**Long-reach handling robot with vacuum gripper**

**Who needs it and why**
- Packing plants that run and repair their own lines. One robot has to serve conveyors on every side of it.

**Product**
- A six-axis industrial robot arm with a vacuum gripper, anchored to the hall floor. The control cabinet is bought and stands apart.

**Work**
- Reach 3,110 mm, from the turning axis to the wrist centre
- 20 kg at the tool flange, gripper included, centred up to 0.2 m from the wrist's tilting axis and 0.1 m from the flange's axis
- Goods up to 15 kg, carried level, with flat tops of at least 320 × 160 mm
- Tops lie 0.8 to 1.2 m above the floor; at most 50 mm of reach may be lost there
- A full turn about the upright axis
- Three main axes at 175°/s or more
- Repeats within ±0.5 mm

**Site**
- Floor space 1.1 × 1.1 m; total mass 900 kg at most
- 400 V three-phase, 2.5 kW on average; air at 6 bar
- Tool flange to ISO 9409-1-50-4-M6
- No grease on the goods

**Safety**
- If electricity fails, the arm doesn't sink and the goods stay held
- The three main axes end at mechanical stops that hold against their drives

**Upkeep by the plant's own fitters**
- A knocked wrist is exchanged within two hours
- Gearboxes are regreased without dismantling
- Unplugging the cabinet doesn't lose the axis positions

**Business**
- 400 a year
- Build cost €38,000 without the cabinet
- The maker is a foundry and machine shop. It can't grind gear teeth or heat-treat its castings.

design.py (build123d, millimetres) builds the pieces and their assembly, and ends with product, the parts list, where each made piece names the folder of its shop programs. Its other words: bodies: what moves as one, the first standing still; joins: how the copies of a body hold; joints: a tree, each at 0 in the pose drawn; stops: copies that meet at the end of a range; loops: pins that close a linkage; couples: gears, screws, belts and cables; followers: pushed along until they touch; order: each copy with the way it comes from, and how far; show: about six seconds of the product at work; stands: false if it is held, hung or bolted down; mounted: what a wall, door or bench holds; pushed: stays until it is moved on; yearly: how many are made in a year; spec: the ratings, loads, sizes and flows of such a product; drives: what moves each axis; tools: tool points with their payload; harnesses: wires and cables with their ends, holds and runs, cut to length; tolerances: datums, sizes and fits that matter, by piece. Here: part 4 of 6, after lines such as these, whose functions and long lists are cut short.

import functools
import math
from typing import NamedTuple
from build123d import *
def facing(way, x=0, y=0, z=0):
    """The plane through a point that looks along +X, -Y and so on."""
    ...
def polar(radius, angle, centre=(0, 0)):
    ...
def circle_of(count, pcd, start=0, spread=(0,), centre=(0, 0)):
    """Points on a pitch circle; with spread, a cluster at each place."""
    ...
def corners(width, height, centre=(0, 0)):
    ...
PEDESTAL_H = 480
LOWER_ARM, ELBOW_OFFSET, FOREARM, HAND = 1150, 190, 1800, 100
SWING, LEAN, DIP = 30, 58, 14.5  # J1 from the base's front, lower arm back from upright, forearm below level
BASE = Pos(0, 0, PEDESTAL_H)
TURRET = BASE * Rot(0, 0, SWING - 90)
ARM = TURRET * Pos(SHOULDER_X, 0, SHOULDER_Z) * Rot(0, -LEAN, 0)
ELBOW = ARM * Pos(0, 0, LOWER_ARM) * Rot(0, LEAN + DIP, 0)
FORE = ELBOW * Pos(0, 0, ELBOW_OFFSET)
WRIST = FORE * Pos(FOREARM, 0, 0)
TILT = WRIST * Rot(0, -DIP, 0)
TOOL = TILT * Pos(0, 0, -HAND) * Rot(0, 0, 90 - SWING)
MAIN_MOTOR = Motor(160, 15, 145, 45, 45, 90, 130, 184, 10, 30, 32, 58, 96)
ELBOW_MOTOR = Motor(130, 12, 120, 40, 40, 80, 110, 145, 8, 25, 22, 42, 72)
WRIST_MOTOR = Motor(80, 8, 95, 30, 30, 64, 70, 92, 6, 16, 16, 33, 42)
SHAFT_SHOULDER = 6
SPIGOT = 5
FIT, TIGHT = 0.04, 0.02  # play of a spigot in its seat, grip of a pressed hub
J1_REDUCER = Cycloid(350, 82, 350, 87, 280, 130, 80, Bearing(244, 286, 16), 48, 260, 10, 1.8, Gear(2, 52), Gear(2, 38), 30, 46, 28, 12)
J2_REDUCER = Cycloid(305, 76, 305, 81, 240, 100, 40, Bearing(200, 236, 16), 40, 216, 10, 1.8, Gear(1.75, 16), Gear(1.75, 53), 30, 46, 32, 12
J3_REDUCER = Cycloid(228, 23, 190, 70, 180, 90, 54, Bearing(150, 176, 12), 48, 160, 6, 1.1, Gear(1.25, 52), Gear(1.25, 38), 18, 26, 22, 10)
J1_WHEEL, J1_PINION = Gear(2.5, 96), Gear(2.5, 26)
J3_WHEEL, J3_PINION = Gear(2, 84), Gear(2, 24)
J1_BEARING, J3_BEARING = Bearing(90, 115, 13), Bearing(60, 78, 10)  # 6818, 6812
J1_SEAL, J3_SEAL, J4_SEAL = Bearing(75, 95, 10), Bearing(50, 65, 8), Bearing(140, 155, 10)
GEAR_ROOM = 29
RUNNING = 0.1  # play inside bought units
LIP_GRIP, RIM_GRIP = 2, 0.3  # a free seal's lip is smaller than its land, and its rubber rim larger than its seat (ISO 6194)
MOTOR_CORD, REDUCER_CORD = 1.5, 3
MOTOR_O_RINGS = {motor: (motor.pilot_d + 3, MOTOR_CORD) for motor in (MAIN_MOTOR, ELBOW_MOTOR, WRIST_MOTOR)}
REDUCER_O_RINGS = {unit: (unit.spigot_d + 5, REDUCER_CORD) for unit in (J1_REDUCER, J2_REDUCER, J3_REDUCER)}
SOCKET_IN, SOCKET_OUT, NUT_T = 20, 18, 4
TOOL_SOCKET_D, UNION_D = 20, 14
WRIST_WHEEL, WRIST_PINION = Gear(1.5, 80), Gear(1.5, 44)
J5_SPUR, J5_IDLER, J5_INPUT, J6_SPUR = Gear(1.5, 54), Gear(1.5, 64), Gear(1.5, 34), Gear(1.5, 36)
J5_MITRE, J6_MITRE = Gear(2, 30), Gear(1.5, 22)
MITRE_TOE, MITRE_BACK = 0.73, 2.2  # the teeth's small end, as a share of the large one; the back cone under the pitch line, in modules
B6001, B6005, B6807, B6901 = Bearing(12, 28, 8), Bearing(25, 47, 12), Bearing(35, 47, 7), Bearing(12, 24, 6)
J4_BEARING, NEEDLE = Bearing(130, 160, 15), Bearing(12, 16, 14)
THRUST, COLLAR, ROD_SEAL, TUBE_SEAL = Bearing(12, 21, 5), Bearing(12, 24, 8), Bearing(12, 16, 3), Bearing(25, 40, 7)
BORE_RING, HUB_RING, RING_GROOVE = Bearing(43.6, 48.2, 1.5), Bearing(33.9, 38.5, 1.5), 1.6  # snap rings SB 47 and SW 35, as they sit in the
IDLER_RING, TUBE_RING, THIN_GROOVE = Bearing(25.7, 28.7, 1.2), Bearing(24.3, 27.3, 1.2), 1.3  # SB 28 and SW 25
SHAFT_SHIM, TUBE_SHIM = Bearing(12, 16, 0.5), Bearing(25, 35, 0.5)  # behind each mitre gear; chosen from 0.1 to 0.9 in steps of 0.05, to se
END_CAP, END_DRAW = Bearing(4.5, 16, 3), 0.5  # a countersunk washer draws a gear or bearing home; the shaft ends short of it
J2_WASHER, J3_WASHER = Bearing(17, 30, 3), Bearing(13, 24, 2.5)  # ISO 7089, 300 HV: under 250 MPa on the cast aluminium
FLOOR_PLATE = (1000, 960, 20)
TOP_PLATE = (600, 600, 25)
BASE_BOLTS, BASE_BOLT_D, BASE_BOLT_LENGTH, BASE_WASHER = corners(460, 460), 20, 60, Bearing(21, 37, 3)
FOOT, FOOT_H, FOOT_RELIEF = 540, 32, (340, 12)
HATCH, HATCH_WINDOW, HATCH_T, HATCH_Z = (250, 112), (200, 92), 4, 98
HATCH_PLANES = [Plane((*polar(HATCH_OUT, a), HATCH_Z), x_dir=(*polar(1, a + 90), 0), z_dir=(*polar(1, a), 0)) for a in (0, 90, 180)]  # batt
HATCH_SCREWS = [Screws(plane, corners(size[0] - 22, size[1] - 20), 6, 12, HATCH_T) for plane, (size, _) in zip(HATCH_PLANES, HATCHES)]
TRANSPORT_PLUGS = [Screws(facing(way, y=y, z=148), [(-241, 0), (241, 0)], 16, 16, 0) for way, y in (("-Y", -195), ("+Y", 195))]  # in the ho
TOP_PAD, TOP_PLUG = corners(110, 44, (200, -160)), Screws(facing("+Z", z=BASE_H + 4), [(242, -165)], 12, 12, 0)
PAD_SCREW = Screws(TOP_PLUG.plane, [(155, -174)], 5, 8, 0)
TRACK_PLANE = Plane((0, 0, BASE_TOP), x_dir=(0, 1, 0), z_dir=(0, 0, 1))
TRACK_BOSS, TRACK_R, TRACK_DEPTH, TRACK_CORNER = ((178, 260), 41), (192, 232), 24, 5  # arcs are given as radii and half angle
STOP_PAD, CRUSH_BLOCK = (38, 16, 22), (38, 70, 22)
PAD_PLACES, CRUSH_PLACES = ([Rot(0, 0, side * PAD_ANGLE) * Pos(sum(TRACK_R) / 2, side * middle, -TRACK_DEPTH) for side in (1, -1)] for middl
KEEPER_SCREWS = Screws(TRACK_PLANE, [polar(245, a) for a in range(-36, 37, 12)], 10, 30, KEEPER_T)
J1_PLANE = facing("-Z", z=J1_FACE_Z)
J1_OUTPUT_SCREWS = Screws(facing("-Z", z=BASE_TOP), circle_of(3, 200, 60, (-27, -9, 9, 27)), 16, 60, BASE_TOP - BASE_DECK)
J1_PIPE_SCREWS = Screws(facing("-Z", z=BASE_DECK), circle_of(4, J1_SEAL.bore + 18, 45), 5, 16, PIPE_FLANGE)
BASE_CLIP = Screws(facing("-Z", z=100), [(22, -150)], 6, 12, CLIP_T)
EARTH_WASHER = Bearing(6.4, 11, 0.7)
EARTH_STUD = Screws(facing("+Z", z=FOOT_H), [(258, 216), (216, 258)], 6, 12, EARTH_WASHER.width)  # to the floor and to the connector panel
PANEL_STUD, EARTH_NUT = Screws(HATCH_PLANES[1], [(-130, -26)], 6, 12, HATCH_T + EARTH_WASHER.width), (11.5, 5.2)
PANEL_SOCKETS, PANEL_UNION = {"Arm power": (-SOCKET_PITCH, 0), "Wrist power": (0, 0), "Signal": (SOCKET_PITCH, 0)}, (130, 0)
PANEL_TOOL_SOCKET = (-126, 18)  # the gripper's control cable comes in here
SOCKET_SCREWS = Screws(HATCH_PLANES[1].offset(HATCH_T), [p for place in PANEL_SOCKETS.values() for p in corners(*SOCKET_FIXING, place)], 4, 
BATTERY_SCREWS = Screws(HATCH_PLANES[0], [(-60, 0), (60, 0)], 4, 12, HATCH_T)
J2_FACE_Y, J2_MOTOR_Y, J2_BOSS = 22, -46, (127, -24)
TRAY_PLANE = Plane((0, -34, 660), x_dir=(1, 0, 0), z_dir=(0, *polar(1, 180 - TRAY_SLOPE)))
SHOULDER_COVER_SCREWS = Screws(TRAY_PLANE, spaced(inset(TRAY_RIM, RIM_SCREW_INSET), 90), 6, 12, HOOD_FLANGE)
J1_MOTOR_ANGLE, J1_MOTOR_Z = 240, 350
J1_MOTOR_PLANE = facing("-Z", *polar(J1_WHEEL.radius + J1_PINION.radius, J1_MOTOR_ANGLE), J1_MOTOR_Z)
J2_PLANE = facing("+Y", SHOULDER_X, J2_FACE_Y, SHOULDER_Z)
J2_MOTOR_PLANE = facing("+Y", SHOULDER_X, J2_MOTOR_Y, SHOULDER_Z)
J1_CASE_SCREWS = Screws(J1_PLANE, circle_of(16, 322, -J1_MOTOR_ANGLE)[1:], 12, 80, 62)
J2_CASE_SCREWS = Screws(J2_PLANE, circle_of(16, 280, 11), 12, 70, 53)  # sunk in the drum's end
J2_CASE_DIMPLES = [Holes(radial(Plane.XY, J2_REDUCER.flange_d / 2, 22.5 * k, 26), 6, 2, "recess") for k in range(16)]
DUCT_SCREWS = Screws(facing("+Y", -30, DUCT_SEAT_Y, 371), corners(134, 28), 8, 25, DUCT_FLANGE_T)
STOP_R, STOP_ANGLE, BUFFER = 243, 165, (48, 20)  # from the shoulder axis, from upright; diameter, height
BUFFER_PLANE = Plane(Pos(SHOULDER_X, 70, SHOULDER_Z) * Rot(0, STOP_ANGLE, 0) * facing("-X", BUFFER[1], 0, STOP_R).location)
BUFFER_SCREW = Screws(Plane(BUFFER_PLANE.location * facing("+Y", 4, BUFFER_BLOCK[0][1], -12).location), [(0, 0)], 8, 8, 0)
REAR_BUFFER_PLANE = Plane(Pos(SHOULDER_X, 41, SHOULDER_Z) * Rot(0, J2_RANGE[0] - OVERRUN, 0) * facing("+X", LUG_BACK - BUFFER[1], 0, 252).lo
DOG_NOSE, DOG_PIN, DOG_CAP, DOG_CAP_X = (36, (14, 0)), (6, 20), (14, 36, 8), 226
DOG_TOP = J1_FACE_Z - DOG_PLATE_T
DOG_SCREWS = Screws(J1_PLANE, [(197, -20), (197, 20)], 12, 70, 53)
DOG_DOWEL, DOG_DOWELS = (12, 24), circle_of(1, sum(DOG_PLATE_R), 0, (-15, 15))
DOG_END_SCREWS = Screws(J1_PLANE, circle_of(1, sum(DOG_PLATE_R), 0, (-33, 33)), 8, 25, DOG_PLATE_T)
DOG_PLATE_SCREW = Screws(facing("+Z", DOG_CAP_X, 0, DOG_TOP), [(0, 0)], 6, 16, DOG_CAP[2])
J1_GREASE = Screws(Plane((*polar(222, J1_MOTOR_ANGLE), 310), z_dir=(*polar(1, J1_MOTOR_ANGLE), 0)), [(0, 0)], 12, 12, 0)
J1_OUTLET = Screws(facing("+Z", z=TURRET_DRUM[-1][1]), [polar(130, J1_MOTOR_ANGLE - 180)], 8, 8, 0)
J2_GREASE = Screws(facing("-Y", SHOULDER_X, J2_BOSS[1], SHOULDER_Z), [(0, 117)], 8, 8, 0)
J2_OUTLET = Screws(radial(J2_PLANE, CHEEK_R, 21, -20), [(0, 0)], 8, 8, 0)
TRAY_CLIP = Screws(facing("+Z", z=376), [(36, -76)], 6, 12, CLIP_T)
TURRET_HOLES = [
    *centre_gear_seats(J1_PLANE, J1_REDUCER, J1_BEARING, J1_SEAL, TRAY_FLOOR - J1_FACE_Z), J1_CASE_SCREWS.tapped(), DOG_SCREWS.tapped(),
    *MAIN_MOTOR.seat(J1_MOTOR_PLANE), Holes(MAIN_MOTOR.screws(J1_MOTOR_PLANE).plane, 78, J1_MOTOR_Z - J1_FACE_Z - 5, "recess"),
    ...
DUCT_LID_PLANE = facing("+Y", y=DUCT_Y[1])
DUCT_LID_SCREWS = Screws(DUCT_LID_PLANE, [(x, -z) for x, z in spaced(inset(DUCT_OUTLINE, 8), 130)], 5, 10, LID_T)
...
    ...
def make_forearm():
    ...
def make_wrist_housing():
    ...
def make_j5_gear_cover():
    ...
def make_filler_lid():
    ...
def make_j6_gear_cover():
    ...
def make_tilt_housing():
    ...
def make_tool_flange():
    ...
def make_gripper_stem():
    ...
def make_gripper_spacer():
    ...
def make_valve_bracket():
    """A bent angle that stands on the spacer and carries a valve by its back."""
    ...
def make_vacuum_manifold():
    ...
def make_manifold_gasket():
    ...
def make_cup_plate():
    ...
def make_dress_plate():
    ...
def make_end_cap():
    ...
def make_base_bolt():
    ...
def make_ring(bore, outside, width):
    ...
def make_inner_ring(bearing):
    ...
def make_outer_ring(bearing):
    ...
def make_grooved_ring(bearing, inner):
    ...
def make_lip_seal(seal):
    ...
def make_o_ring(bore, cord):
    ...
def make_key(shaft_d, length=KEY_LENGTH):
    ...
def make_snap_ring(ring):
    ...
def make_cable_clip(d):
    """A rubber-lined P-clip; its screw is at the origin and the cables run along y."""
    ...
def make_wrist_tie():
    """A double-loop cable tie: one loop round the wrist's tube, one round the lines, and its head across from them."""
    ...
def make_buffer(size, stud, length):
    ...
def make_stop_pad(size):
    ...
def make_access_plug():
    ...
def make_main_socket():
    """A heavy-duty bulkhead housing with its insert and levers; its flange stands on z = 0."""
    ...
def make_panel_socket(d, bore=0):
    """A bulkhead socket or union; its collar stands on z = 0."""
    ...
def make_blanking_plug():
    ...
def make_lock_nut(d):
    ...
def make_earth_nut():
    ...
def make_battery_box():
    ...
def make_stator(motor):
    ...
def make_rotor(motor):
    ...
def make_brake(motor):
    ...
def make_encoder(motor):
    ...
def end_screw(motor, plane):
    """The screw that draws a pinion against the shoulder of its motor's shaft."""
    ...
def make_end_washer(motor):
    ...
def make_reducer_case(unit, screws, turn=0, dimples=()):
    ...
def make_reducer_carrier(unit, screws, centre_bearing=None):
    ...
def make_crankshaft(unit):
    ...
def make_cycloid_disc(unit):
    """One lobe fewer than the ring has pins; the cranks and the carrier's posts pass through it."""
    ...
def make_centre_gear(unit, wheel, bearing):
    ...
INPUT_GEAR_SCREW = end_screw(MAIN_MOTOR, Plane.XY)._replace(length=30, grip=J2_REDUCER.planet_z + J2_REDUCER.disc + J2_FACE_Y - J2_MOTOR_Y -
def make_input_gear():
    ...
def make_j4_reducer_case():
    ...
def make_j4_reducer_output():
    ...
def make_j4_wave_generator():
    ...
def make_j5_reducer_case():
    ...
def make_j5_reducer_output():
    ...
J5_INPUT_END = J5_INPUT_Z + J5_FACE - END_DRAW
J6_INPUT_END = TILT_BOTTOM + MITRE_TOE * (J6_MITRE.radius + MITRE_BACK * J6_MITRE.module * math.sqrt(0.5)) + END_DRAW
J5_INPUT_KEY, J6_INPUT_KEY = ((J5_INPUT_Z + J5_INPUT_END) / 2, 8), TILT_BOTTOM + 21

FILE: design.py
def make_j5_wave_generator():
    inner, outer = J5_INPUT_BEARING_Z
    with BuildPart() as part:
        turned(stepped([(B6901.bore, inner, inner + B6901.width), (SHAFT_COLLAR_D, inner + B6901.width, outer), (B6901.bore, outer, outer + B6901.width), (GEAR_SEAT_D, outer + B6901.width, J5_INPUT_END)]))
        boss(Plane.XY, 62, 4, 11)
        key_on(CROSS_SHAFT[0], *J5_INPUT_KEY, Mode.SUBTRACT)
        cut([end_tap(J5_INPUT_END)])
    return part.part


def make_j6_reducer_case():
    with BuildPart() as part:
        prism(Plane.XY, corners(*TILT_BOX), 0, J6_CASE_FLANGE, 3)
        boss(Plane.XY, J6_CASE_D, J6_CASE_FLANGE, J6_CASE_LENGTH)
        boss(Plane.XY, J6_SPIGOT_D - FIT, -SPIGOT, 0)
        boss(Plane.XY, J6_OUTPUT_D + RUNNING, 10, J6_CASE_LENGTH, mode=Mode.SUBTRACT)
        boss(Plane.XY, SHAFT_COLLAR_D + RUNNING, -SPIGOT, 10, mode=Mode.SUBTRACT)
        cut([J6_CASE_SCREWS.clear(J6_PLANE)])
    return part.part


J6_OUTPUT_Z = HAND + TILT_BOTTOM - FLANGE_T
J6_INPUT_TAP = end_tap(0)._replace(plane=facing("-Z", z=J6_INPUT_END))
J6_OUTPUT_TAPS = FLANGE_SCREWS.tapped()._replace(plane=Plane.XY.offset(J6_OUTPUT_Z))


def make_j6_reducer_output():
    return turned_piece([(0, 26), (25.1, 26), (25.1, 10.2), (J6_OUTPUT_D / 2, 10.2), (J6_OUTPUT_D / 2, J6_OUTPUT_Z), (10 - FIT / 2, J6_OUTPUT_Z),
                         (10 - FIT / 2, J6_OUTPUT_Z + SPIGOT), (0, J6_OUTPUT_Z + SPIGOT)], [J6_OUTPUT_TAPS])


def make_j6_wave_generator():
    shoulder = TILT_BOTTOM + J6_MOUNTING + SHAFT_SHIM.width
    with BuildPart() as part:
        turned(stepped([(GEAR_SEAT_D, J6_INPUT_END, shoulder), (SHAFT_COLLAR_D, shoulder, 10.2), (50, 10.2, 20), (CROSS_SHAFT[0], 20, 25.8)]))
        key_on(CROSS_SHAFT[0], J6_INPUT_KEY, KEY_LENGTH, Mode.SUBTRACT)
        cut([J6_INPUT_TAP])
    return part.part


@functools.cache
def make_mitre_gear(gear, bore, hub_d, mounting, play=-TIGHT / 2):
    """A straight mitre gear with its apex at the origin, its back toward +z and a tooth on +x."""
    slope, inner = math.sqrt(0.5), MITRE_TOE

    def heel(height):
        return (gear.radius + height * gear.module * slope, gear.radius - height * gear.module * slope)

    root, tip, back = heel(-1.25), heel(1), heel(-MITRE_BACK)
    gap = []
    for height in (-1.24, -0.6, 0, 0.6, 1.2):
        r, z = heel(height)
        gap.append((r / z, 180 / gear.teeth - half_tooth(gear.module, gear.teeth / slope, gear.radius / slope + height * gear.module) / slope))
    outline = [(r, -a) for r, a in gap] + gap[::-1]
    cutter = Solid.make_loft([Wire.make_polygon([(*polar(r * z, a), z) for r, a in outline]) for z in (0.6 * gear.radius, 1.2 * gear.radius)], ruled=True)
    with BuildPart() as part:
        seat = (bore + play) / 2
        turned([(seat, inner * back[1]), (inner * back[0], inner * back[1]), (inner * tip[0], inner * tip[1]), tip, back, (hub_d / 2, back[1]), (hub_d / 2, mounting), (seat, mounting)])
        with PolarLocations(0, gear.teeth, 180 / gear.teeth):
            add(cutter, mode=Mode.SUBTRACT)
        keyway(bore, 0, mounting)
    return part.part


COUPLING = (30, 46)


def make_shaft_coupling():
    """Clamped on the motor's shaft at the bench; the J6 rod slides into its other end."""
    mouth, rod = SHAFT_SHOULDER + COUPLING[1], J6_SHAFT.d
    with BuildPart() as part:
        boss(Plane.XY, COUPLING[0], SHAFT_SHOULDER, mouth)
        for bore, play, start, end in ((WRIST_MOTOR.shaft_d, 0, 0, WRIST_MOTOR.shaft + 2), (rod, FIT, WRIST_MOTOR.shaft + 2, mouth)):
            boss(Plane.XY, bore + play, start, end, mode=Mode.SUBTRACT)
            keyway(bore, start, end)
        turned(solid_section([(rod / 2 - 0.5, mouth - 1.5), (rod / 2 + 1, mouth)]), mode=Mode.SUBTRACT)
    return part.part


# ---------------------------------------------------------------- vacuum parts
def make_suction_cup():
    """A bellows cup under its threaded stem."""
    rim, folds = CUP_D / 2, range(-18, -CUP_H + 3, -8)
    outside = [(8, -11)] + [p for z in folds for p in ((rim, z), (rim, z - 5), (rim - 1.5, z - 6.5))] + [(rim, -CUP_H)]
    return turned_piece([(2, -11), *outside, *[(r - 2, z) for r, z in outside[:0:-1]], (2, -15)])


def make_cup_stem():
    with BuildPart() as part:
        boss(Plane.XY, AIR_THREAD, 0, CUP_PLATE_T)
        prism(Plane.XY, circle_of(6, 22), -11, 0)
        boss(Plane.XY, 4, -11, CUP_PLATE_T, mode=Mode.SUBTRACT)
    return part.part


def make_ejector():
    side, height = EJECTOR
    with BuildPart() as part:
        block((0, 0, EJECTOR_LIFT + height / 2), (side, side, height), 2)
        cut(EJECTOR_PORTS)
        boss(Plane.XY, AIR_BORE, EJECTOR_LIFT, EJECTOR_LIFT + height, mode=Mode.SUBTRACT)
        boss(Plane.YZ, VALVE_STEM[0], 0, side, VALVE_STEMS, Mode.SUBTRACT)
    return part.part


def make_ejector_nipple():
    with BuildPart() as part:
        boss(Plane.XY, AIR_THREAD, -FITTING_THREAD, EJECTOR_LIFT + FITTING_THREAD)
        prism(Plane.XY, circle_of(6, 24), 0, 4)
        turned(solid_section([(10, 4), (6, EJECTOR_LIFT - 2), (6, EJECTOR_LIFT)]))
        boss(Plane.XY, AIR_BORE, -FITTING_THREAD, EJECTOR_LIFT + FITTING_THREAD, mode=Mode.SUBTRACT)
    return part.part


def make_silencer(size, port):
    d, height = size
    with BuildPart() as part:
        turned(solid_section([(port.d / 2, 1 - port.depth), (port.d / 2, 0), (d / 2, 0), (d / 2, 4), (0.4 * d, height - 1), (0.3 * d, height)]))
        prism(Plane.XY, circle_of(6, 1.16 * (d + 1), 30), 0, 4)
        boss(Plane.XY, port.d / 2, -port.depth, height - 3, mode=Mode.SUBTRACT)
    return part.part


def make_port_plug():
    """The thread, neck and hexagon that all fittings of a valve's supply ports have."""
    with BuildPart() as part:
        boss(Plane.XY, VALVE_PORTS.d, -FITTING_THREAD, 0)
        boss(Plane.XY, FITTING_NECK[0], 0, FITTING_NECK[1])
        prism(Plane.XY, circle_of(6, FITTING_HEXAGON[0], 30), FITTING_NECK[1], FITTING_HEXAGON[1])
    return part.part


def push_in_socket(plane, d, start, mouth):
    """A fitting's barrel with its release collar."""
    turned(chamfered(solid_section([(d / 2, start), (d / 2, mouth - 3), (d / 2 - 1.5, mouth - 3), (d / 2 - 1.5, mouth - 1.5), (d / 2, mouth - 1.5), (d / 2, mouth)])), plane)


def make_inlet_fitting():
    d, reach = INLET_FITTING
    with BuildPart() as part:
        add(make_port_plug())
        push_in_socket(Plane.XY, d - 0.5, FITTING_NECK[1] + 1, reach)
        boss(Plane.XY, 7, -FITTING_THREAD, reach, mode=Mode.SUBTRACT)
    return part.part


def make_link_fitting():
    d, reach, leg = LINK_FITTING
    with BuildPart() as part:
        add(make_port_plug())
        block((0, 0, reach), (d + 1, d + 1, d + 1), 4)
        push_in_socket(facing("+X", z=reach), d, 0, leg)
        boss(Plane.XY, AIR_BORE + 1, -FITTING_THREAD, reach + 3, mode=Mode.SUBTRACT)
        boss(facing("+X", z=reach), AIR_BORE, 0, leg, mode=Mode.SUBTRACT)
    return part.part


def make_valve():
    top, cap = VALVE_LIFT + VALVE[2], facing("+X", COIL_X + COIL[0] / 2, 0, VALVE_LIFT + VALVE[2] + COIL[2] - COIL_CAP[0] / 2 - 3)
    with BuildPart() as part:
        block((0, 0, VALVE_LIFT + VALVE[2] / 2), VALVE, 1)
        block((COIL_X, 0, top + COIL[2] / 2 - 2), (*COIL[:2], COIL[2] + 4), 2.5)
        turned(solid_section([(COIL_CAP[0] / 2, -1), (COIL_CAP[0] / 2 - 1, COIL_CAP[1] - 8), (COIL_CAP[0] / 4, COIL_CAP[1])]), cap)
        for d, mode in ((VALVE_STEM[0], Mode.ADD), (AIR_BORE, Mode.SUBTRACT)):
            boss(Plane.YZ, d, -VALVE[0] / 2 - VALVE_STEM[1], -VALVE[0] / 2, VALVE_STEMS, mode)
        boss(VALVE_CLIP.plane, 12, -18, 0)
        cut(VALVE_HOLES)
    return part.part


# ---------------------------------------------------------------- places
def at(link, plane, z=0, turn=0):
    return link * plane.location * Pos(0, 0, z) * Rot(0, 0, turn)


def crank_places(unit, frame):
    return [frame * Pos(x, y) for x, y in unit.cranks]


def disc_places(unit, frame):
    return [frame * Rot(0, 0, turn) * Pos(unit.throw, 0, z) for z, turn in zip(unit.disc_z, (0, 180))]


def main_bearing_places(unit, frame):
    return [frame * Pos(0, 0, z) for z in (unit.plate_z, unit.length - unit.output)]


def sun_phase(unit):
    return unit.sun.meshing(unit.planet, 0, 180)


J1, J2, J3 = at(BASE, J1_PLANE), at(ARM, facing("+Y", y=J2_FACE_Y)), at(ARM, facing("+Y", 0, J3_FACE_Y, LOWER_ARM))  # the reducers' carriers
J1_CASE, J2_CASE, J3_CASE = at(TURRET, J1_PLANE), at(TURRET, J2_PLANE), at(ELBOW, J3_PLANE)
J4, J5, J6 = at(FORE, J4_CASE_SCREWS.plane), at(WRIST, J5_CASE_SCREWS.plane), at(TILT, J6_PLANE)
J5_PHASE, J6_PHASE, J6_WRIST_PHASE = 540 / J5_MITRE.teeth, 180 / J6_MITRE.teeth, 180 / J6_SPUR.teeth
J6_INPUT_PHASE = J6_PHASE - J6_WRIST_PHASE - DIP
J6_INPUT = J6 * Rot(0, 0, J6_INPUT_PHASE)
MOTORS = [(MAIN_MOTOR, TURRET, J1_MOTOR_PLANE, 90, J1_PINION.meshing(J1_WHEEL, sun_phase(J1_REDUCER) + SWING - 90, -J1_MOTOR_ANGLE)),  # kind, link, flange, turn of the sockets, turn of the rotor
          (MAIN_MOTOR, TURRET, J2_MOTOR_PLANE, 180, sun_phase(J2_REDUCER) - LEAN),
          (ELBOW_MOTOR, ELBOW, J3_MOTOR_PLANE, 90, J3_PINION.meshing(J3_WHEEL, sun_phase(J3_REDUCER) - LEAN - DIP - J3_MOTOR_ANGLE, 0)),
          (WRIST_MOTOR, ELBOW, WRIST_MOTOR_PLANES[0], 180, WRIST_PINION.meshing(WRIST_WHEEL, 0, J4_MOTOR_ANGLE)),
          (WRIST_MOTOR, ELBOW, WRIST_MOTOR_PLANES[1], 180, WRIST_PINION.meshing(WRIST_WHEEL, J5_PHASE, J5_MOTOR_ANGLE)),
          (WRIST_MOTOR, ELBOW, WRIST_MOTOR_PLANES[2], 180, J6_PHASE)]
STATORS = [at(link, plane, 0, turn) for _, link, plane, turn, _ in MOTORS]
ROTORS = [at(link, plane, 0, turn) for _, link, plane, _, turn in MOTORS]
LINES = {shaft.start: at(FORE, Plane.YZ, shaft.start, J5_PHASE if shaft.bore else J6_PHASE) for shaft in TUBES + RODS}
J5_LINE, J6_LINE, GEAR_HUB = LINES[TUBE_X], LINES[ROD_X], at(FORE, Plane.YZ, J5_HUB_X, J5_PHASE)
CROSSES = [at(WRIST, plane, 0, turn) for (_, plane), turn in zip(CARTRIDGES, (0, 0, J6_WRIST_PHASE))]
CROSS_SHAFTS = [cross * Pos(0, 0, CROSS_STARTS[c]) for cross, (c, _) in zip(CROSSES, CARTRIDGES)]
CROSS_BEARINGS = [cross * Pos(0, 0, z) for cross, (c, _) in zip(CROSSES, CARTRIDGES) for z in (c.nose, c.floor + CARTRIDGE_FLANGE - c.bearing.width)]
IDLERS = [at(WRIST, plane, GEAR_LIFT) for plane in IDLER_PLANES]
STEADY_PLACE = at(FORE, FOREARM_SCREWS.plane, -STEADY.width)
SHAFT_BEARINGS = [at(WRIST, Plane.YZ, TUBE_BEARING_X + k * B6005.width) for k in (0, 1)] + [STEADY_PLACE * Pos(0, 0, STEADY_SEAT + STEADY_FLOAT)]
TUBE_SEALS = [at(WRIST, Plane.YZ, TUBE_SEAL_X), STEADY_PLACE * Pos(0, 0, TUBE_SEAL.width + 1) * Rot(180, 0, 0)]
THIN_BEARINGS = [at(FORE, Plane.YZ, J5_BEARING_X[0] + k * B6807.width) for k in (0, 1)] + [at(TILT, facing("+Y"), TILT_BOX[1] / 2 - 1 - B6807.width)]
THIN_BEARINGS += [at(FORE, WRIST_SCREWS.plane, z) for z in ADAPTER_SEATS]
ROD_BEARINGS = [LINES[tube.start] * Pos(0, 0, z) for tube in TUBES for z in tube.cup_places]
J5_INPUT_BEARINGS = [J5 * Pos(0, 0, z) for z in J5_INPUT_BEARING_Z]
SHAFT_SHIMS = [*[cross * Pos(0, 0, z) for cross, (c, _) in zip(CROSSES, CARTRIDGES) for z in (c.nose - SHAFT_SHIM.width, c.floor + CARTRIDGE_FLANGE)],
               J5_INPUT_BEARINGS[1] * Pos(0, 0, B6901.width), at(WRIST, facing("-X", CROSS_X), J6_MOUNTING), at(TILT, facing("-Z"), J6_MOUNTING)]
SHAFT_ENDS = [*[shaft * Pos(0, 0, CROSS_SHAFT[1]) for shaft in CROSS_SHAFTS], J5 * Pos(0, 0, J5_INPUT_END), *[at(WRIST, plane, AXLE_H) for plane in IDLER_PLANES], at(J6_INPUT, J6_INPUT_TAP.plane)]
HUB_RINGS = [THIN_BEARINGS[0] * Pos(0, 0, -HUB_RING.width), GEAR_HUB * Pos(0, 0, GEAR_GROOVE[1]), THIN_BEARINGS[3] * Pos(0, 0, -HUB_RING.width), *[idler * Pos(0, 0, B6001.width) for idler in IDLERS]]
TRACK, WRIST_TIE = at(BASE, TRACK_PLANE), at(FORE, Plane.YZ, TIE_X, TIE_ANGLE)
BASE_SOCKETS = {name: at(BASE, HATCH_PLANES[1], HATCH_T) * Pos(place) for name, place in PANEL_SOCKETS.items()}
ELBOW_SOCKETS = {name: at(ELBOW, USER_PANEL_PLANE, USER_PANEL_T) * Pos(x, y) for name, (x, y, _) in USER_SOCKETS.items()}
TOOL_SOCKETS = [(ELBOW_SOCKETS["signal"], USER_PANEL_T), (at(BASE, HATCH_PLANES[1], HATCH_T) * Pos(PANEL_TOOL_SOCKET), HATCH_T)]  # place, wall
UNIONS = [(at(BASE, HATCH_PLANES[1], HATCH_T) * Pos(PANEL_UNION), HATCH_T), (at(ELBOW, AIR_OUTLET.plane), ELBOW_WALL)]
EARTH_POINTS = [at(BASE, EARTH_STUD.plane) * Pos(p) for p in EARTH_STUD.points] + [at(BASE, PANEL_STUD.plane, HATCH_T) * Pos(PANEL_STUD.points[0])]
SPARE_PORT = [(ELBOW_SOCKETS["spare"], USER_PANEL_T)]
VALVES, EJECTORS = ([TOOL * Rot(0, 0, turn) * Pos(-x, 0, MANIFOLD_TOP) for turn in (0, 180)] for x in (VALVE_X, EJECTOR_X))
SPARE_INLET, AIR_INLET = (at(valve, VALVE_BACK) * Pos(port) for valve, port in zip(VALVES, VALVE_PORTS.points))
AIR_LINK = [at(valve, VALVE_BACK) * Pos(port) * Rot(0, 0, turn) for valve, port, turn in zip(VALVES, VALVE_PORTS.points[::-1], (-LINK_DROOP, 180 + LINK_DROOP))]


def clip_place(link, screws, turn, index=0):
    return at(link, screws.plane) * Pos(*screws.points[index]) * Rot(0, 0, turn)


CLIPS = {"Base clip": (22, [clip_place(BASE, BASE_CLIP, 0)]), "Turret clip": (13, [clip_place(TURRET, TRAY_CLIP, 0)]),  # bore, places
         "Arm clip": (17, [clip_place(TURRET, DUCT_CLIP, 45), clip_place(ARM, ARM_CLIP, 0), clip_place(ELBOW, ELBOW_CLIP, 0)]),
         "Hose clip": (12, [clip_place(FORE, DRESS_CLIPS, 90), clip_place(FORE, PAD_CLIP, -90)]), "Conduit clip": (18, [clip_place(FORE, DRESS_CLIPS, -90, 1)]),
         "Hose guide": (40, [clip_place(FORE, DRESS_CLIPS, 90, 2)]), "Gripper clip": (DRESS_D, [clip_place(VALVES[0], VALVE_CLIP, 172)])}
SCREWS = {  # piece: its joints, each on a link
    "Hatch screw": [(s, BASE) for s in HATCH_SCREWS], "Transport plug": [(s, BASE) for s in TRANSPORT_PLUGS], "Battery screw": [(BATTERY_SCREWS, BASE)], "Earth stud": [(EARTH_STUD, BASE), (PANEL_STUD, BASE)],
    "J1 output screw": [(J1_OUTPUT_SCREWS, BASE)], "J1 pipe screw": [(J1_PIPE_SCREWS, BASE)], "J1 case screw": [(J1_CASE_SCREWS, TURRET)],
    "J2 case screw": [(J2_CASE_SCREWS, TURRET)], "Dog screw": [(DOG_SCREWS, TURRET)], "J1 grease plug": [(J1_GREASE, TURRET)], "J2 grease plug": [(J2_GREASE, TURRET)],
    "Shoulder cover screw": [(SHOULDER_COVER_SCREWS, TURRET)], "Duct screw": [(DUCT_SCREWS, TURRET)], "Duct lid screw": [(DUCT_LID_SCREWS, TURRET)],
    "Main motor screw": [(m.screws(plane), link) for m, link, plane, *_ in MOTORS[:2]], "J3 motor screw": [(ELBOW_MOTOR.screws(J3_MOTOR_PLANE), ELBOW)],
    "Wrist motor screw": [(m.screws(plane), link) for m, link, plane, *_ in MOTORS[3:]], "J1 pinion screw": [(end_screw(MAIN_MOTOR, Plane.XY), ROTORS[0])],
    "J3 pinion screw": [(end_screw(ELBOW_MOTOR, Plane.XY), ROTORS[2])], "Wrist pinion screw": [(end_screw(WRIST_MOTOR, Plane.XY), r) for r in ROTORS[3:5]],

    "J2 output screw": [(J2_OUTPUT_SCREWS, ARM)], "J3 output screw": [(J3_OUTPUT_SCREWS, ARM)], "J3 pipe screw": [(J3_PIPE_SCREWS, ARM)],
    "Arm cover screw": [(HUB_COVER_SCREWS, ARM), (HEAD_COVER_SCREWS, ARM)], "J3 case screw": [(J3_CASE_SCREWS, ELBOW)],
    "Elbow cover screw": [(ELBOW_COVER_SCREWS, ELBOW), (REAR_COVER_SCREWS, ELBOW)], "User panel screw": [(USER_PANEL_SCREWS, ELBOW)],
    "J4 housing screw": [(J4_HOUSING_SCREWS, ELBOW)], "J4 grease plug": [(J4_GREASE, ELBOW)], "J4 case screw": [(J4_CASE_SCREWS, FORE)],
    "J2 input screw": [(INPUT_GEAR_SCREW, ROTORS[1])], "J3 grease plug": [(J3_GREASE, ELBOW)], "J4 clamp screw": [(CLAMP_SCREWS, FORE)], "Dress clip screw": [(DRESS_CLIPS, FORE), (PAD_CLIP, FORE)],
    "Seal ring screw": [(SEAL_RING_SCREWS, FORE)], "J4 output screw": [(J4_OUTPUT_SCREWS, FORE)], "Forearm screw": [(FOREARM_SCREWS, FORE)],
    "Wrist screw": [(WRIST_SCREWS, FORE)], "Dress plate screw": [(DRESS_SCREWS, FORE)], "Carrier screw": [(s, WRIST) for s in CARTRIDGE_SCREWS],
    "J5 case screw": [(J5_CASE_SCREWS, WRIST)], "Gear cover screw": [(NEAR_COVER_SCREWS, WRIST), (FAR_COVER_SCREWS, WRIST)],
    "J5 output screw": [(J5_OUTPUT_SCREWS, TILT)], "J6 case screw": [(J6_CASE_SCREWS, TILT)], "Flange screw": [(FLANGE_SCREWS, TOOL)],
    "Stem screw": [(STEM_SCREWS, TOOL)], "Gripper screw": [(GRIPPER_SCREWS, TOOL)], "Cup plate screw": [(CUP_PLATE_SCREWS, TOOL)],
    "Bracket screw": [(BRACKET_SCREWS, TOOL)], "Valve screw": [(VALVE_SCREWS, valve) for valve in VALVES], "Valve cover screw": [(VALVE_COVER_SCREWS, valve) for valve in VALVES],
    "Top plug": [(TOP_PLUG, BASE)], "Keeper screw": [(KEEPER_SCREWS, BASE)], "Socket screw": [(SOCKET_SCREWS, BASE)], "Outlet plug": [(J1_OUTLET, TURRET), (J2_OUTLET, TURRET)],
    "Buffer screw": [(BUFFER_SCREW, TURRET)], "Dog plate screw": [(DOG_PLATE_SCREW, TURRET)], "Filler screw": [(FILLER_SCREWS, WRIST)],
    "Pad screw": [(PAD_SCREW, BASE)], "Gripper clip screw": [(VALVE_CLIP, VALVES[0])], "Passage plug": [(passage, TOOL) for passage in PASSAGES],
    "Dog end screw": [(DOG_END_SCREWS, TURRET)], "Adapter screw": [(ADAPTER_SCREWS, FORE)], "End screw": [(END_SCREW, end) for end in SHAFT_ENDS],
    "Flush plug": [(J3_OUTLET, ELBOW), (J4_OUTLET, ELBOW), (TILT_PORTS, TILT), *[(s, WRIST) for s in WRIST_PORTS]],
    "Clip screw": [(BASE_CLIP, BASE), (TRAY_CLIP, TURRET), (DUCT_CLIP, TURRET), (ARM_CLIP, ARM), (ELBOW_CLIP, ELBOW)]}


def screwed(name):
    return [screw for joint, link in SCREWS[name] for screw in joint.on(link)]


def heads(name, under=0):
    return [head for joint, link in SCREWS[name] for head in joint.heads(link, under)]


def placed(piece, places):
    return [place * piece for place in places]


def lock_nuts(d, sockets):
    return placed(make_lock_nut(d), [place * Pos(0, 0, -wall - NUT_T) for place, wall in sockets])


def clips(name):
    return placed(make_cable_clip(CLIPS[name][0]), CLIPS[name][1])


def make_main_bearing(unit):
    return make_ring(*unit.main)


def make_output_seal(unit):
    return make_lip_seal(unit.main._replace(width=unit.output - unit.main.width - SPIGOT))


if __name__ == "__main__":
    assembly = Compound(children=[
        Pos() * make_floor_plate(),  # Floor plate-1
        *placed(make_column_half(), [Pos(0, 0, FLOOR_PLATE[2]) * Rot(0, 0, a) for a in (0, 180)]),  # Column half
        Pos(0, 0, PEDESTAL_H - TOP_PLATE[2]) * make_top_plate(),  # Top plate-1
        BASE * make_base(),  # Base-1
        *placed(make_ring(*BASE_WASHER), [BASE * Pos(x, y, FOOT_H) for x, y in BASE_BOLTS]),  # Base washer
        *placed(make_base_bolt(), [BASE * Pos(x, y, FOOT_H + BASE_WASHER.width) for x, y in BASE_BOLTS]),  # Base bolt
        at(BASE, HATCH_PLANES[0]) * make_battery_hatch(),  # Battery hatch-1
        at(BASE, HATCH_PLANES[1]) * make_connector_panel(),  # Connector panel-1
        at(BASE, HATCH_PLANES[2]) * make_service_hatch(),  # Service hatch-1
        at(BASE, HATCH_PLANES[0]) * make_battery_box(),  # Battery box-1
        BASE_SOCKETS["Arm power"] * make_main_socket(),  # Arm power socket-1
        BASE_SOCKETS["Wrist power"] * make_main_socket(),  # Wrist power socket-1
        BASE_SOCKETS["Signal"] * make_main_socket(),  # Signal socket-1
        *[place * make_panel_socket(TOOL_SOCKET_D) for place, _ in TOOL_SOCKETS],  # Tool socket
        *[place * make_panel_socket(UNION_D, 6) for place, _ in UNIONS],  # Air union
        ELBOW_SOCKETS["spare"] * make_ring(*PLUG_WASHER),  # Plug washer-1
        ELBOW_SOCKETS["spare"] * Pos(0, 0, PLUG_WASHER.width) * make_blanking_plug(),  # Blanking plug-1
        *lock_nuts(TOOL_SOCKET_D, TOOL_SOCKETS),  # Tool socket nut
        *lock_nuts(UNION_D, UNIONS + SPARE_PORT),  # Union nut
        at(BASE, J1_PIPE_SCREWS.plane) * make_j1_cable_pipe(),  # J1 cable pipe-1
        TRACK * Pos(0, 0, -TRACK_DEPTH) * make_stop_slider(),  # Stop slider-1
        TRACK * make_stop_keeper(),  # Stop keeper-1
        *placed(make_stop_pad(STOP_PAD), [TRACK * place for place in PAD_PLACES]),  # J1 stop pad
        *placed(make_stop_pad(CRUSH_BLOCK), [TRACK * place for place in CRUSH_PLACES]),  # J1 crush block

        J1_CASE * make_reducer_case(J1_REDUCER, J1_CASE_SCREWS),  # J1 reducer case-1
        J1 * make_reducer_carrier(J1_REDUCER, J1_OUTPUT_SCREWS, J1_BEARING),  # J1 reducer carrier-1
        *placed(make_main_bearing(J1_REDUCER), main_bearing_places(J1_REDUCER, J1)),  # J1 main bearing
        *placed(make_crankshaft(J1_REDUCER), crank_places(J1_REDUCER, J1)),  # J1 crankshaft
        *placed(make_cycloid_disc(J1_REDUCER), disc_places(J1_REDUCER, J1)),  # J1 cycloid disc
        main_bearing_places(J1_REDUCER, J1)[1] * Pos(0, 0, J1_REDUCER.main.width) * make_output_seal(J1_REDUCER),  # J1 output seal-1
        J1 * Rot(0, 0, sun_phase(J1_REDUCER)) * make_centre_gear(J1_REDUCER, J1_WHEEL, J1_BEARING),  # J1 centre gear-1
        J1 * Pos(0, 0, J1_REDUCER.plate_z) * make_ring(J1_BEARING.bore + RUNNING, *J1_BEARING[1:]),  # J1 centre bearing-1
        J1 * Pos(0, 0, -GEAR_ROOM - J1_BEARING.width) * make_grooved_ring(J1_BEARING, True),  # J1 gear bearing inner-1
        J1 * Pos(0, 0, -GEAR_ROOM - J1_BEARING.width) * make_grooved_ring(J1_BEARING, False),  # J1 gear bearing outer-1
        J1 * Pos(0, 0, -TURRET_HOLES[3].depth) * make_lip_seal(J1_SEAL),  # J1 lip seal-1
        J1 * Pos(0, 0, 0.3 * REDUCER_CORD) * make_o_ring(*REDUCER_O_RINGS[J1_REDUCER]),  # J1 O-ring-1

        TURRET * make_turret(),  # Turret-1
        at(TURRET, TRAY_PLANE) * make_shoulder_cover(),  # Shoulder cover-1
        TURRET * Pos(0, 0, DOG_TOP) * make_dog_plate(),  # Dog plate-1
        at(TURRET, DOG_PLANE) * make_stop_dog(),  # Stop dog-1
        *placed(make_ring(0, *DOG_DOWEL), [TURRET * Pos(x, y, DOG_TOP) for x, y in DOG_DOWELS]),  # Dog dowel
        at(at(TURRET, DOG_PLANE), DOG_TOP_HOLES[1].plane, -DOG_PIN[1] / 2) * make_ring(0, *DOG_PIN),  # Dog pin-1
        at(TURRET, DOG_PLATE_SCREW.plane) * make_dog_cap(),  # Dog cap-1
        *placed(make_buffer(BUFFER, 10, 15), [at(TURRET, plane) for plane in (BUFFER_PLANE, REAR_BUFFER_PLANE)]),  # J2 stop buffer
        TURRET * make_cable_duct(),  # Cable duct-1
        at(TURRET, DUCT_LID_PLANE) * make_duct_lid(),  # Duct lid-1
        *placed(make_stator(MAIN_MOTOR), STATORS[:2]),  # Main motor stator
        *placed(make_rotor(MAIN_MOTOR), ROTORS[:2]),  # Main motor rotor
        *placed(make_brake(MAIN_MOTOR), STATORS[:2]),  # Main motor brake
        *placed(make_encoder(MAIN_MOTOR), STATORS[:2]),  # Main motor encoder
        *placed(make_o_ring(*MOTOR_O_RINGS[MAIN_MOTOR]), [s * Pos(0, 0, -0.3 * MOTOR_CORD) for s in STATORS[:2]]),  # Main motor O-ring
        ROTORS[0] * make_j1_pinion(),  # J1 pinion-1
        ROTORS[0] * Pos(0, 0, J1_PINION_BLANK.hub[1]) * make_end_washer(MAIN_MOTOR),  # J1 pinion washer-1

        J2_CASE * make_reducer_case(J2_REDUCER, J2_CASE_SCREWS, -LEAN, J2_CASE_DIMPLES),  # J2 reducer case-1
        J2 * make_reducer_carrier(J2_REDUCER, J2_OUTPUT_SCREWS),  # J2 reducer carrier-1
        *placed(make_main_bearing(J2_REDUCER), main_bearing_places(J2_REDUCER, J2)),  # J2 main bearing
        *placed(make_crankshaft(J2_REDUCER), crank_places(J2_REDUCER, J2)),  # J2 crankshaft
        *placed(make_cycloid_disc(J2_REDUCER), disc_places(J2_REDUCER, J2)),  # J2 cycloid disc
        main_bearing_places(J2_REDUCER, J2)[1] * Pos(0, 0, J2_REDUCER.main.width) * make_output_seal(J2_REDUCER),  # J2 output seal-1
        J2 * Rot(0, 0, sun_phase(J2_REDUCER)) * make_input_gear(),  # J2 input gear-1
        J2 * Pos(0, 0, 0.3 * REDUCER_CORD) * make_o_ring(*REDUCER_O_RINGS[J2_REDUCER]),  # J2 O-ring-1

        ARM * make_lower_arm(),  # Lower arm-1
        at(ARM, HUB_COVER_PLANE) * make_hub_cover(),  # Hub cover-1
        at(ARM, HEAD_COVER_PLANE) * make_head_cover(),  # Head cover-1
        at(ARM, J3_PIPE_SCREWS.plane) * make_j3_cable_pipe(),  # J3 cable pipe-1
        at(ARM, HUB_COVER_PLANE) * Pos(ARM_CLIP.points[0]) * make_access_plug(),  # Access plug-1
        *placed(make_ring(*J2_WASHER), heads("J2 output screw", J2_WASHER.width)),  # J2 output washer
        *placed(make_ring(*J3_WASHER), heads("J3 output screw", J3_WASHER.width)),  # J3 output washer

        J3_CASE * make_reducer_case(J3_REDUCER, J3_CASE_SCREWS, -LEAN - DIP),  # J3 reducer case-1
        J3 * make_reducer_carrier(J3_REDUCER, J3_OUTPUT_SCREWS, J3_BEARING),  # J3 reducer carrier-1
        *placed(make_main_bearing(J3_REDUCER), main_bearing_places(J3_REDUCER, J3)),  # J3 main bearing
        *placed(make_crankshaft(J3_REDUCER), crank_places(J3_REDUCER, J3)),  # J3 crankshaft
        *placed(make_cycloid_disc(J3_REDUCER), disc_places(J3_REDUCER, J3)),  # J3 cycloid disc
        main_bearing_places(J3_REDUCER, J3)[1] * Pos(0, 0, J3_REDUCER.main.width) * make_output_seal(J3_REDUCER),  # J3 output seal-1
        J3 * Rot(0, 0, sun_phase(J3_REDUCER)) * make_centre_gear(J3_REDUCER, J3_WHEEL, J3_BEARING),  # J3 centre gear-1
        J3 * Pos(0, 0, J3_REDUCER.plate_z) * make_ring(J3_BEARING.bore + RUNNING, *J3_BEARING[1:]),  # J3 centre bearing-1
        J3 * Pos(0, 0, -GEAR_ROOM - J3_BEARING.width) * make_grooved_ring(J3_BEARING, True),  # J3 gear bearing inner-1
        J3 * Pos(0, 0, -GEAR_ROOM - J3_BEARING.width) * make_grooved_ring(J3_BEARING, False),  # J3 gear bearing outer-1
        J3 * Pos(0, 0, -ELBOW_HOLES[3].depth) * make_lip_seal(J3_SEAL),  # J3 lip seal-1
        J3 * Pos(0, 0, 0.3 * REDUCER_CORD) * make_o_ring(*REDUCER_O_RINGS[J3_REDUCER]),  # J3 O-ring-1

        ELBOW * make_elbow_housing(),  # Elbow housing-1
        at(ELBOW, ELBOW_SIDE_PLANE) * make_elbow_cover(),  # Elbow cover-1
        at(ELBOW, ELBOW_REAR_PLANE) * make_rear_cover(),  # Rear cover-1
        at(ELBOW, USER_PANEL_PLANE) * make_user_panel(),  # User panel-1
        *placed(make_buffer(J3_BUFFER, 8, 8), [at(ELBOW, plane) for plane in J3_BUFFER_PLANES]),  # J3 stop buffer
        STATORS[2] * make_stator(ELBOW_MOTOR),  # J3 motor stator-1
        ROTORS[2] * make_rotor(ELBOW_MOTOR),  # J3 motor rotor-1
        STATORS[2] * make_brake(ELBOW_MOTOR),  # J3 motor brake-1
        STATORS[2] * make_encoder(ELBOW_MOTOR),  # J3 motor encoder-1
        STATORS[2] * Pos(0, 0, -0.3 * MOTOR_CORD) * make_o_ring(*MOTOR_O_RINGS[ELBOW_MOTOR]),  # J3 motor O-ring-1
        ROTORS[2] * make_j3_pinion(),  # J3 pinion-1
        ROTORS[2] * Pos(0, 0, J3_PINION_BLANK.hub[1]) * make_end_washer(ELBOW_MOTOR),  # J3 pinion washer-1
        *placed(make_stator(WRIST_MOTOR), STATORS[3:]),  # Wrist motor stator
        *placed(make_rotor(WRIST_MOTOR), ROTORS[3:]),  # Wrist motor rotor
        *placed(make_brake(WRIST_MOTOR), STATORS[3:]),  # Wrist motor brake
        *placed(make_encoder(WRIST_MOTOR), STATORS[3:]),  # Wrist motor encoder
        *placed(make_o_ring(*MOTOR_O_RINGS[WRIST_MOTOR]), [s * Pos(0, 0, -0.3 * MOTOR_CORD) for s in STATORS[3:]]),  # Wrist motor O-ring
        ROTORS[3] * make_j4_pinion(),  # J4 pinion-1
        ROTORS[4] * make_j5_pinion(),  # J5 pinion-1
        ROTORS[3] * Pos(0, 0, SHAFT_SHOULDER) * make_keyed_spacer(J4_SPACER),  # J4 pinion spacer-1
        ROTORS[4] * Pos(0, 0, J5_PINION_FACE[1]) * make_keyed_spacer(J5_SPACER),  # J5 pinion spacer-1
        *placed(make_end_washer(WRIST_MOTOR), [r * Pos(0, 0, J4_PINION_BLANK.hub[1]) for r in ROTORS[3:5]]),  # Wrist pinion washer
        ROTORS[5] * make_shaft_coupling(),  # J6 shaft coupling-1
        at(FORE, Plane.YZ, J4_TEETH_X[0]) * make_j4_gear(),  # J4 gear-1
        GEAR_HUB * Rot(0, 0, 180) * make_j5_gear(),  # J5 gear-1
        GEAR_HUB * make_j5_gear_hub(),  # J5 gear hub-1
        *placed(make_snap_ring(HUB_RING), HUB_RINGS),  # Hub snap ring
        *placed(make_snap_ring(BORE_RING), [THIN_BEARINGS[1] * Pos(0, 0, B6807.width), SHAFT_BEARINGS[1] * Pos(0, 0, B6005.width)]),  # Bore snap ring
        *placed(make_inner_ring(B6807), THIN_BEARINGS),  # Thin bearing inner
        *placed(make_outer_ring(B6807), THIN_BEARINGS),  # Thin bearing outer

        at(ELBOW, J4_PLANE) * make_j4_housing(),  # J4 housing-1
        *placed(make_ring(0, *DOWEL), [at(link, plane, -DOWEL[1] / 2) * Pos(p) for link, plane, points in ((ELBOW, J4_PLANE, J4_DOWELS), (FORE, FOREARM_SCREWS.plane, FOREARM_DOWELS)) for p in points]),  # Dowel
        J4 * make_j4_reducer_case(),  # J4 reducer case-1
        J4 * make_j4_reducer_output(),  # J4 flexspline-1
        J4 * make_j4_wave_generator(),  # J4 wave generator-1
        at(FORE, J4_OUTPUT_SCREWS.plane) * make_j4_spindle(),  # J4 spindle-1
        at(FORE, Plane.YZ, J4_BEARING_X) * make_inner_ring(J4_BEARING),  # J4 bearing inner-1
        at(FORE, Plane.YZ, J4_BEARING_X) * make_outer_ring(J4_BEARING),  # J4 bearing outer-1
        at(FORE, CLAMP_SCREWS.plane, CLAMP_GAP) * make_j4_clamp_ring(),  # J4 clamp ring-1
        at(FORE, SEAL_RING_SCREWS.plane) * make_seal_ring(),  # Seal ring-1
        at(FORE, SEAL_RING_SCREWS.plane, sum(SPIGOT_GROOVE) / 2) * make_o_ring(*SPIGOT_O_RING),  # Spigot O-ring-1
        at(FORE, SEAL_RING_SCREWS.plane, J4_SEAL_Z + J4_SEAL.width) * Rot(180, 0, 0) * make_lip_seal(J4_SEAL),  # J4 lip seal-1
        STEADY_PLACE * make_shaft_steady(),  # Shaft steady-1
        STEADY_PLACE * Pos(0, 0, sum(STEADY_GROOVE[1:]) / 2) * make_o_ring(*STEADY_O_RING),  # Steady O-ring-1
        *placed(make_lip_seal(TUBE_SEAL), TUBE_SEALS),  # Tube lip seal
        FORE * make_forearm(),  # Forearm-1
        at(FORE, DRESS_PLANE) * make_dress_plate(),  # Dress plate-1
        at(FORE, WRIST_SCREWS.plane) * make_wrist_adapter(),  # Wrist adapter-1
        *placed(make_ring(0, *WRIST_DOWEL), [at(FORE, WRIST_SCREWS.plane, (ADAPTER_T - WRIST_DOWEL[1]) / 2) * Pos(p) for p in WRIST_DOWELS]),  # Wrist dowel
        J5_LINE * make_j5_drive_shaft(),  # J5 drive shaft-1
        LINES[SLEEVE_X] * make_j5_front_shaft(),  # J5 front shaft-1
        LINES[WRIST_TUBE_X] * make_j5_wrist_tube(),  # J5 wrist tube-1
        LINES[SLEEVE_X] * Pos(0, 0, -TUBE_GRIP) * make_tube_sleeve(),  # Tube sleeve-1

        at(FORE, Plane.YZ, TUBE_COUPLING_X, J5_PHASE) * make_tube_coupling(),  # Tube coupling-1
        J6_LINE * make_j6_drive_shaft(),  # J6 drive shaft-1
        LINES[J6_WRIST_SHAFT.start] * make_j6_wrist_rod(),  # J6 wrist rod-1
        at(FORE, Plane.YZ, ROD_COUPLING_X, J6_PHASE) * make_rod_coupling(),  # Rod coupling-1
        *placed(make_ring(NEEDLE.bore + FIT, NEEDLE.outside + TIGHT, NEEDLE.width), ROD_BEARINGS),  # Needle bearing
        ROD_BEARINGS[-1] * Pos(0, 0, NEEDLE.width) * make_ring(ROD_SEAL.bore - RIM_GRIP, ROD_SEAL.outside + RIM_GRIP, ROD_SEAL.width),  # Rod seal-1
        *placed(make_ring(THRUST.bore + FIT, *THRUST[1:]), [at(FORE, Plane.YZ, x) for x in (TUBE_X - THRUST.width, J5_FRONT_SHAFT.end, WRIST_TUBE_X - THRUST.width, WRIST_TUBE_END)]),  # Thrust bearing
        *placed(make_ring(*COLLAR), [at(FORE, Plane.YZ, x - THRUST.width - COLLAR.width) for x in (TUBE_X, WRIST_TUBE_X)]),  # Rod collar
        *placed(make_snap_ring(TUBE_RING), [LINES[tube.start] * Pos(0, 0, z) for tube in TUBES[::2] for z in (tube.journal[0] - TUBE_RING.width, tube.journal[1])]),  # Tube snap ring
        at(WRIST, facing("-X", CROSS_X), J5_PINION_MOUNTING) * make_ring(*TUBE_SHIM),  # Tube shim-1
        *placed(make_inner_ring(B6005), SHAFT_BEARINGS),  # Shaft bearing inner
        *placed(make_outer_ring(B6005), SHAFT_BEARINGS),  # Shaft bearing outer
        *placed(make_key(TUBE[1]), [LINES[tube.start] * Pos(0, 0, z) for tube in TUBES for z in tube.keys] + [GEAR_HUB * GEAR_KEY]),  # Tube key
        *placed(make_key(ROD[1]), [LINES[rod.start] * Pos(0, 0, z) for rod in RODS for z in rod.keys] + [s * Pos(0, 0, z) for s in CROSS_SHAFTS for z in CROSS_KEYS] + [J6_INPUT * Pos(0, 0, J6_INPUT_KEY)]),  # Shaft key
        J5 * Pos(0, 0, J5_INPUT_KEY[0]) * make_key(CROSS_SHAFT[0], J5_INPUT_KEY[1]),  # Input key-1

        WRIST * make_wrist_housing(),  # Wrist housing-1
        at(WRIST, Plane.YZ, THROAT_X - 8) * make_ring(0, B6005.outside + RIM_GRIP, 7),  # Sealing cap-1
        at(WRIST, facing("-X", CROSS_X), 0, -J5_PHASE) * make_mitre_gear(J5_MITRE, TUBE[1], 32, J5_PINION_MOUNTING, 0),  # J5 mitre pinion-1
        CROSSES[0] * make_mitre_gear(J5_MITRE, CROSS_SHAFT[0], 32, J5_MOUNTING),  # J5 mitre gear-1
        at(WRIST, facing("-X", CROSS_X), 0, -J6_PHASE) * make_mitre_gear(J6_MITRE, ROD[1], 22, J6_MOUNTING, FIT),  # J6 mitre pinion-1
        *placed(make_mitre_gear(J6_MITRE, CROSS_SHAFT[0], 22, J6_MOUNTING), [*CROSSES[1:], at(TILT, facing("-Z"), 0, J6_INPUT_PHASE)]),  # J6 mitre gear
        at(WRIST, CARTRIDGE_SCREWS[0].plane) * make_j5_bearing_carrier(),  # J5 bearing carrier-1
        *placed(make_j6_bearing_carrier(), [at(WRIST, s.plane) for s in CARTRIDGE_SCREWS[1:]]),  # J6 bearing carrier
        CROSS_SHAFTS[0] * make_j5_mitre_shaft(),  # J5 mitre shaft-1
        *placed(make_cross_shaft(), CROSS_SHAFTS[1:]),  # Cross shaft
        *placed(make_ring(*SHAFT_SHIM), SHAFT_SHIMS),  # Shaft shim
        *placed(make_end_cap(), heads("End screw", END_CAP.width)),  # End washer
        *placed(make_inner_ring(B6001), CROSS_BEARINGS[:2] + IDLERS),  # Gear bearing inner
        *placed(make_outer_ring(B6001), CROSS_BEARINGS[:2] + IDLERS),  # Gear bearing outer
        *placed(make_inner_ring(B6901), CROSS_BEARINGS[2:]),  # Small bearing inner
        *placed(make_outer_ring(B6901), CROSS_BEARINGS[2:]),  # Small bearing outer
        at(WRIST, facing("-Y", CROSS_X), J5_CARTRIDGE.floor + GEAR_LIFT) * make_j5_transfer_gear(),  # J5 transfer gear-1
        at(WRIST, facing("-Y"), J5_CARTRIDGE.floor + GEAR_LIFT) * make_j5_input_gear(),  # J5 input gear-1
        *placed(make_j6_transfer_gear(), [c * Pos(0, 0, J6_CARTRIDGE.floor + GEAR_LIFT) for c in CROSSES[1:]]),  # J6 transfer gear
        IDLERS[0] * Rot(0, 0, 180 / J5_IDLER.teeth) * make_j5_idler_gear(),  # J5 idler gear-1
        *placed(make_j6_idler_gear(), [IDLERS[1] * Rot(0, 0, J6_WRIST_PHASE), IDLERS[2]]),  # J6 idler gear
        *placed(make_idler_axle(), [at(WRIST, plane) for plane in IDLER_PLANES]),  # Idler axle
        *placed(make_idler_hub(), IDLERS),  # Idler hub
        *placed(make_snap_ring(IDLER_RING), [idler * Pos(0, 0, B6001.width) for idler in IDLERS]),  # Idler snap ring
        at(WRIST, NEAR_COVER_SCREWS.plane) * make_j5_gear_cover(),  # J5 gear cover-1
        at(WRIST, FAR_COVER_SCREWS.plane) * make_j6_gear_cover(),  # J6 gear cover-1
        at(WRIST, FILLER_SCREWS.plane) * make_filler_lid(),  # Filler lid-1
        J5 * make_j5_reducer_case(),  # J5 reducer case-1
        at(TILT, J5_CASE_SCREWS.plane) * make_j5_reducer_output(),  # J5 flexspline-1
        J5 * make_j5_wave_generator(),  # J5 wave generator-1
        *placed(make_inner_ring(B6901), J5_INPUT_BEARINGS),  # J5 input bearing inner
        *placed(make_outer_ring(B6901), J5_INPUT_BEARINGS),  # J5 input bearing outer
        TILT * make_tilt_housing(),  # Tilt housing-1
        J6 * make_j6_reducer_case(),  # J6 reducer case-1
        J6 * Rot(0, 0, SWING - 90) * make_j6_reducer_output(),  # J6 flexspline-1
        J6_INPUT * make_j6_wave_generator(),  # J6 wave generator-1

        TOOL * make_tool_flange(),  # Tool flange-1
        TOOL * Pos(FLANGE_PCD / 2, 0, -FLANGE_PIN[1] / 2) * make_ring(0, *FLANGE_PIN),  # Flange pin-1
        TOOL * make_gripper_stem(),  # Gripper stem-1
        at(TOOL, MANIFOLD_PLANE) * make_gripper_spacer(),  # Gripper spacer-1
        at(TOOL, MANIFOLD_PLANE) * make_vacuum_manifold(),  # Vacuum manifold-1
        TOOL * Pos(0, 0, CUP_PLATE_Z + CUP_PLATE_T) * make_manifold_gasket(),  # Manifold gasket-1
        TOOL * Pos(0, 0, CUP_PLATE_Z) * make_cup_plate(),  # Cup plate-1
        *placed(make_cup_stem(), [TOOL * Pos(x, y, CUP_PLATE_Z) for x, y in CUPS]),  # Cup stem
        *placed(make_suction_cup(), [TOOL * Pos(x, y, CUP_PLATE_Z) for x, y in CUPS]),  # Suction cup
        *placed(make_ejector(), EJECTORS),  # Ejector
        *placed(make_valve(), VALVES),  # Solenoid valve
        *placed(make_valve_bracket(), VALVES),  # Valve bracket
        *placed(make_ejector_nipple(), EJECTORS),  # Ejector nipple
        *placed(make_silencer(EJECTOR_SILENCER, EJECTOR_PORTS[1]), [at(ejector, EJECTOR_PORTS[1].plane) for ejector in EJECTORS]),  # Ejector silencer
        *placed(make_silencer(VALVE_SILENCER, VALVE_EXHAUST), [at(valve, VALVE_EXHAUST.plane) for valve in VALVES]),  # Valve silencer
        AIR_INLET * make_inlet_fitting(),  # Inlet fitting-1
        SPARE_INLET * make_port_plug(),  # Port plug-1
        *placed(make_link_fitting(), AIR_LINK),  # Link fitting

        *clips("Base clip"),  # Base clip
        *clips("Turret clip"),  # Turret clip
        *clips("Arm clip"),  # Arm clip
        *clips("Hose clip"),  # Hose clip
        *clips("Conduit clip"),  # Conduit clip
        *clips("Hose guide"),  # Hose guide
        *clips("Gripper clip"),  # Gripper clip
        WRIST_TIE * make_wrist_tie(),  # Wrist tie-1
        *placed(make_ring(*EARTH_WASHER), EARTH_POINTS),  # Earth lock washer
        EARTH_POINTS[2] * Pos(0, 0, -HATCH_T - EARTH_NUT[1]) * make_earth_nut(),  # Earth nut-1
        *screwed("Earth stud"),  # Earth stud
        *screwed("Hatch screw"),  # Hatch screw
        *screwed("Transport plug"),  # Transport plug
        *screwed("Battery screw"),  # Battery screw
        *screwed("J1 output screw"),  # J1 output screw
        *screwed("J1 pipe screw"),  # J1 pipe screw
        *screwed("J1 case screw"),  # J1 case screw
        *screwed("J2 case screw"),  # J2 case screw
        *screwed("Dog screw"),  # Dog screw
        *screwed("J1 grease plug"),  # J1 grease plug
        *screwed("J2 grease plug"),  # J2 grease plug
        *screwed("Shoulder cover screw"),  # Shoulder cover screw
        *screwed("Duct screw"),  # Duct screw
        *screwed("Duct lid screw"),  # Duct lid screw
        *screwed("Main motor screw"),  # Main motor screw
        *screwed("J3 motor screw"),  # J3 motor screw
        *screwed("Wrist motor screw"),  # Wrist motor screw
        *screwed("J1 pinion screw"),  # J1 pinion screw
        *screwed("J3 pinion screw"),  # J3 pinion screw
        *screwed("Wrist pinion screw"),  # Wrist pinion screw
        *screwed("J2 output screw"),  # J2 output screw
        *screwed("J3 output screw"),  # J3 output screw
        *screwed("J3 pipe screw"),  # J3 pipe screw
        *screwed("Arm cover screw"),  # Arm cover screw
        *screwed("J3 case screw"),  # J3 case screw
        *screwed("Elbow cover screw"),  # Elbow cover screw
        *screwed("User panel screw"),  # User panel screw
        *screwed("J4 housing screw"),  # J4 housing screw
        *screwed("J4 grease plug"),  # J4 grease plug
        *screwed("J4 case screw"),  # J4 case screw
        *screwed("J2 input screw"),  # J2 input screw
        *screwed("J3 grease plug"),  # J3 grease plug
        *screwed("J4 clamp screw"),  # J4 clamp screw
        *screwed("Dress clip screw"),  # Dress clip screw
        *screwed("Seal ring screw"),  # Seal ring screw
        *screwed("J4 output screw"),  # J4 output screw
        *screwed("Forearm screw"),  # Forearm screw
        *screwed("Wrist screw"),  # Wrist screw
        *screwed("Dress plate screw"),  # Dress plate screw
        *screwed("Carrier screw"),  # Carrier screw
        *screwed("J5 case screw"),  # J5 case screw
        *screwed("Gear cover screw"),  # Gear cover screw
        *screwed("J5 output screw"),  # J5 output screw
        *screwed("J6 case screw"),  # J6 case screw
        *screwed("Flange screw"),  # Flange screw
        *screwed("Stem screw"),  # Stem screw
        *screwed("Gripper screw"),  # Gripper screw
        *screwed("Cup plate screw"),  # Cup plate screw
        *screwed("Valve screw"),  # Valve screw
        *screwed("Valve cover screw"),  # Valve cover screw
        *screwed("Bracket screw"),  # Bracket screw
        *screwed("Clip screw"),  # Clip screw
        *screwed("Gripper clip screw"),  # Gripper clip screw
        *screwed("Pad screw"),  # Pad screw
        *screwed("Top plug"),  # Top plug
        *screwed("Socket screw"),  # Socket screw
        *screwed("Outlet plug"),  # Outlet plug
        *screwed("Buffer screw"),  # Buffer screw
        *screwed("Dog plate screw"),  # Dog plate screw
        *screwed("Filler screw"),  # Filler screw
        *screwed("Dog end screw"),  # Dog end screw
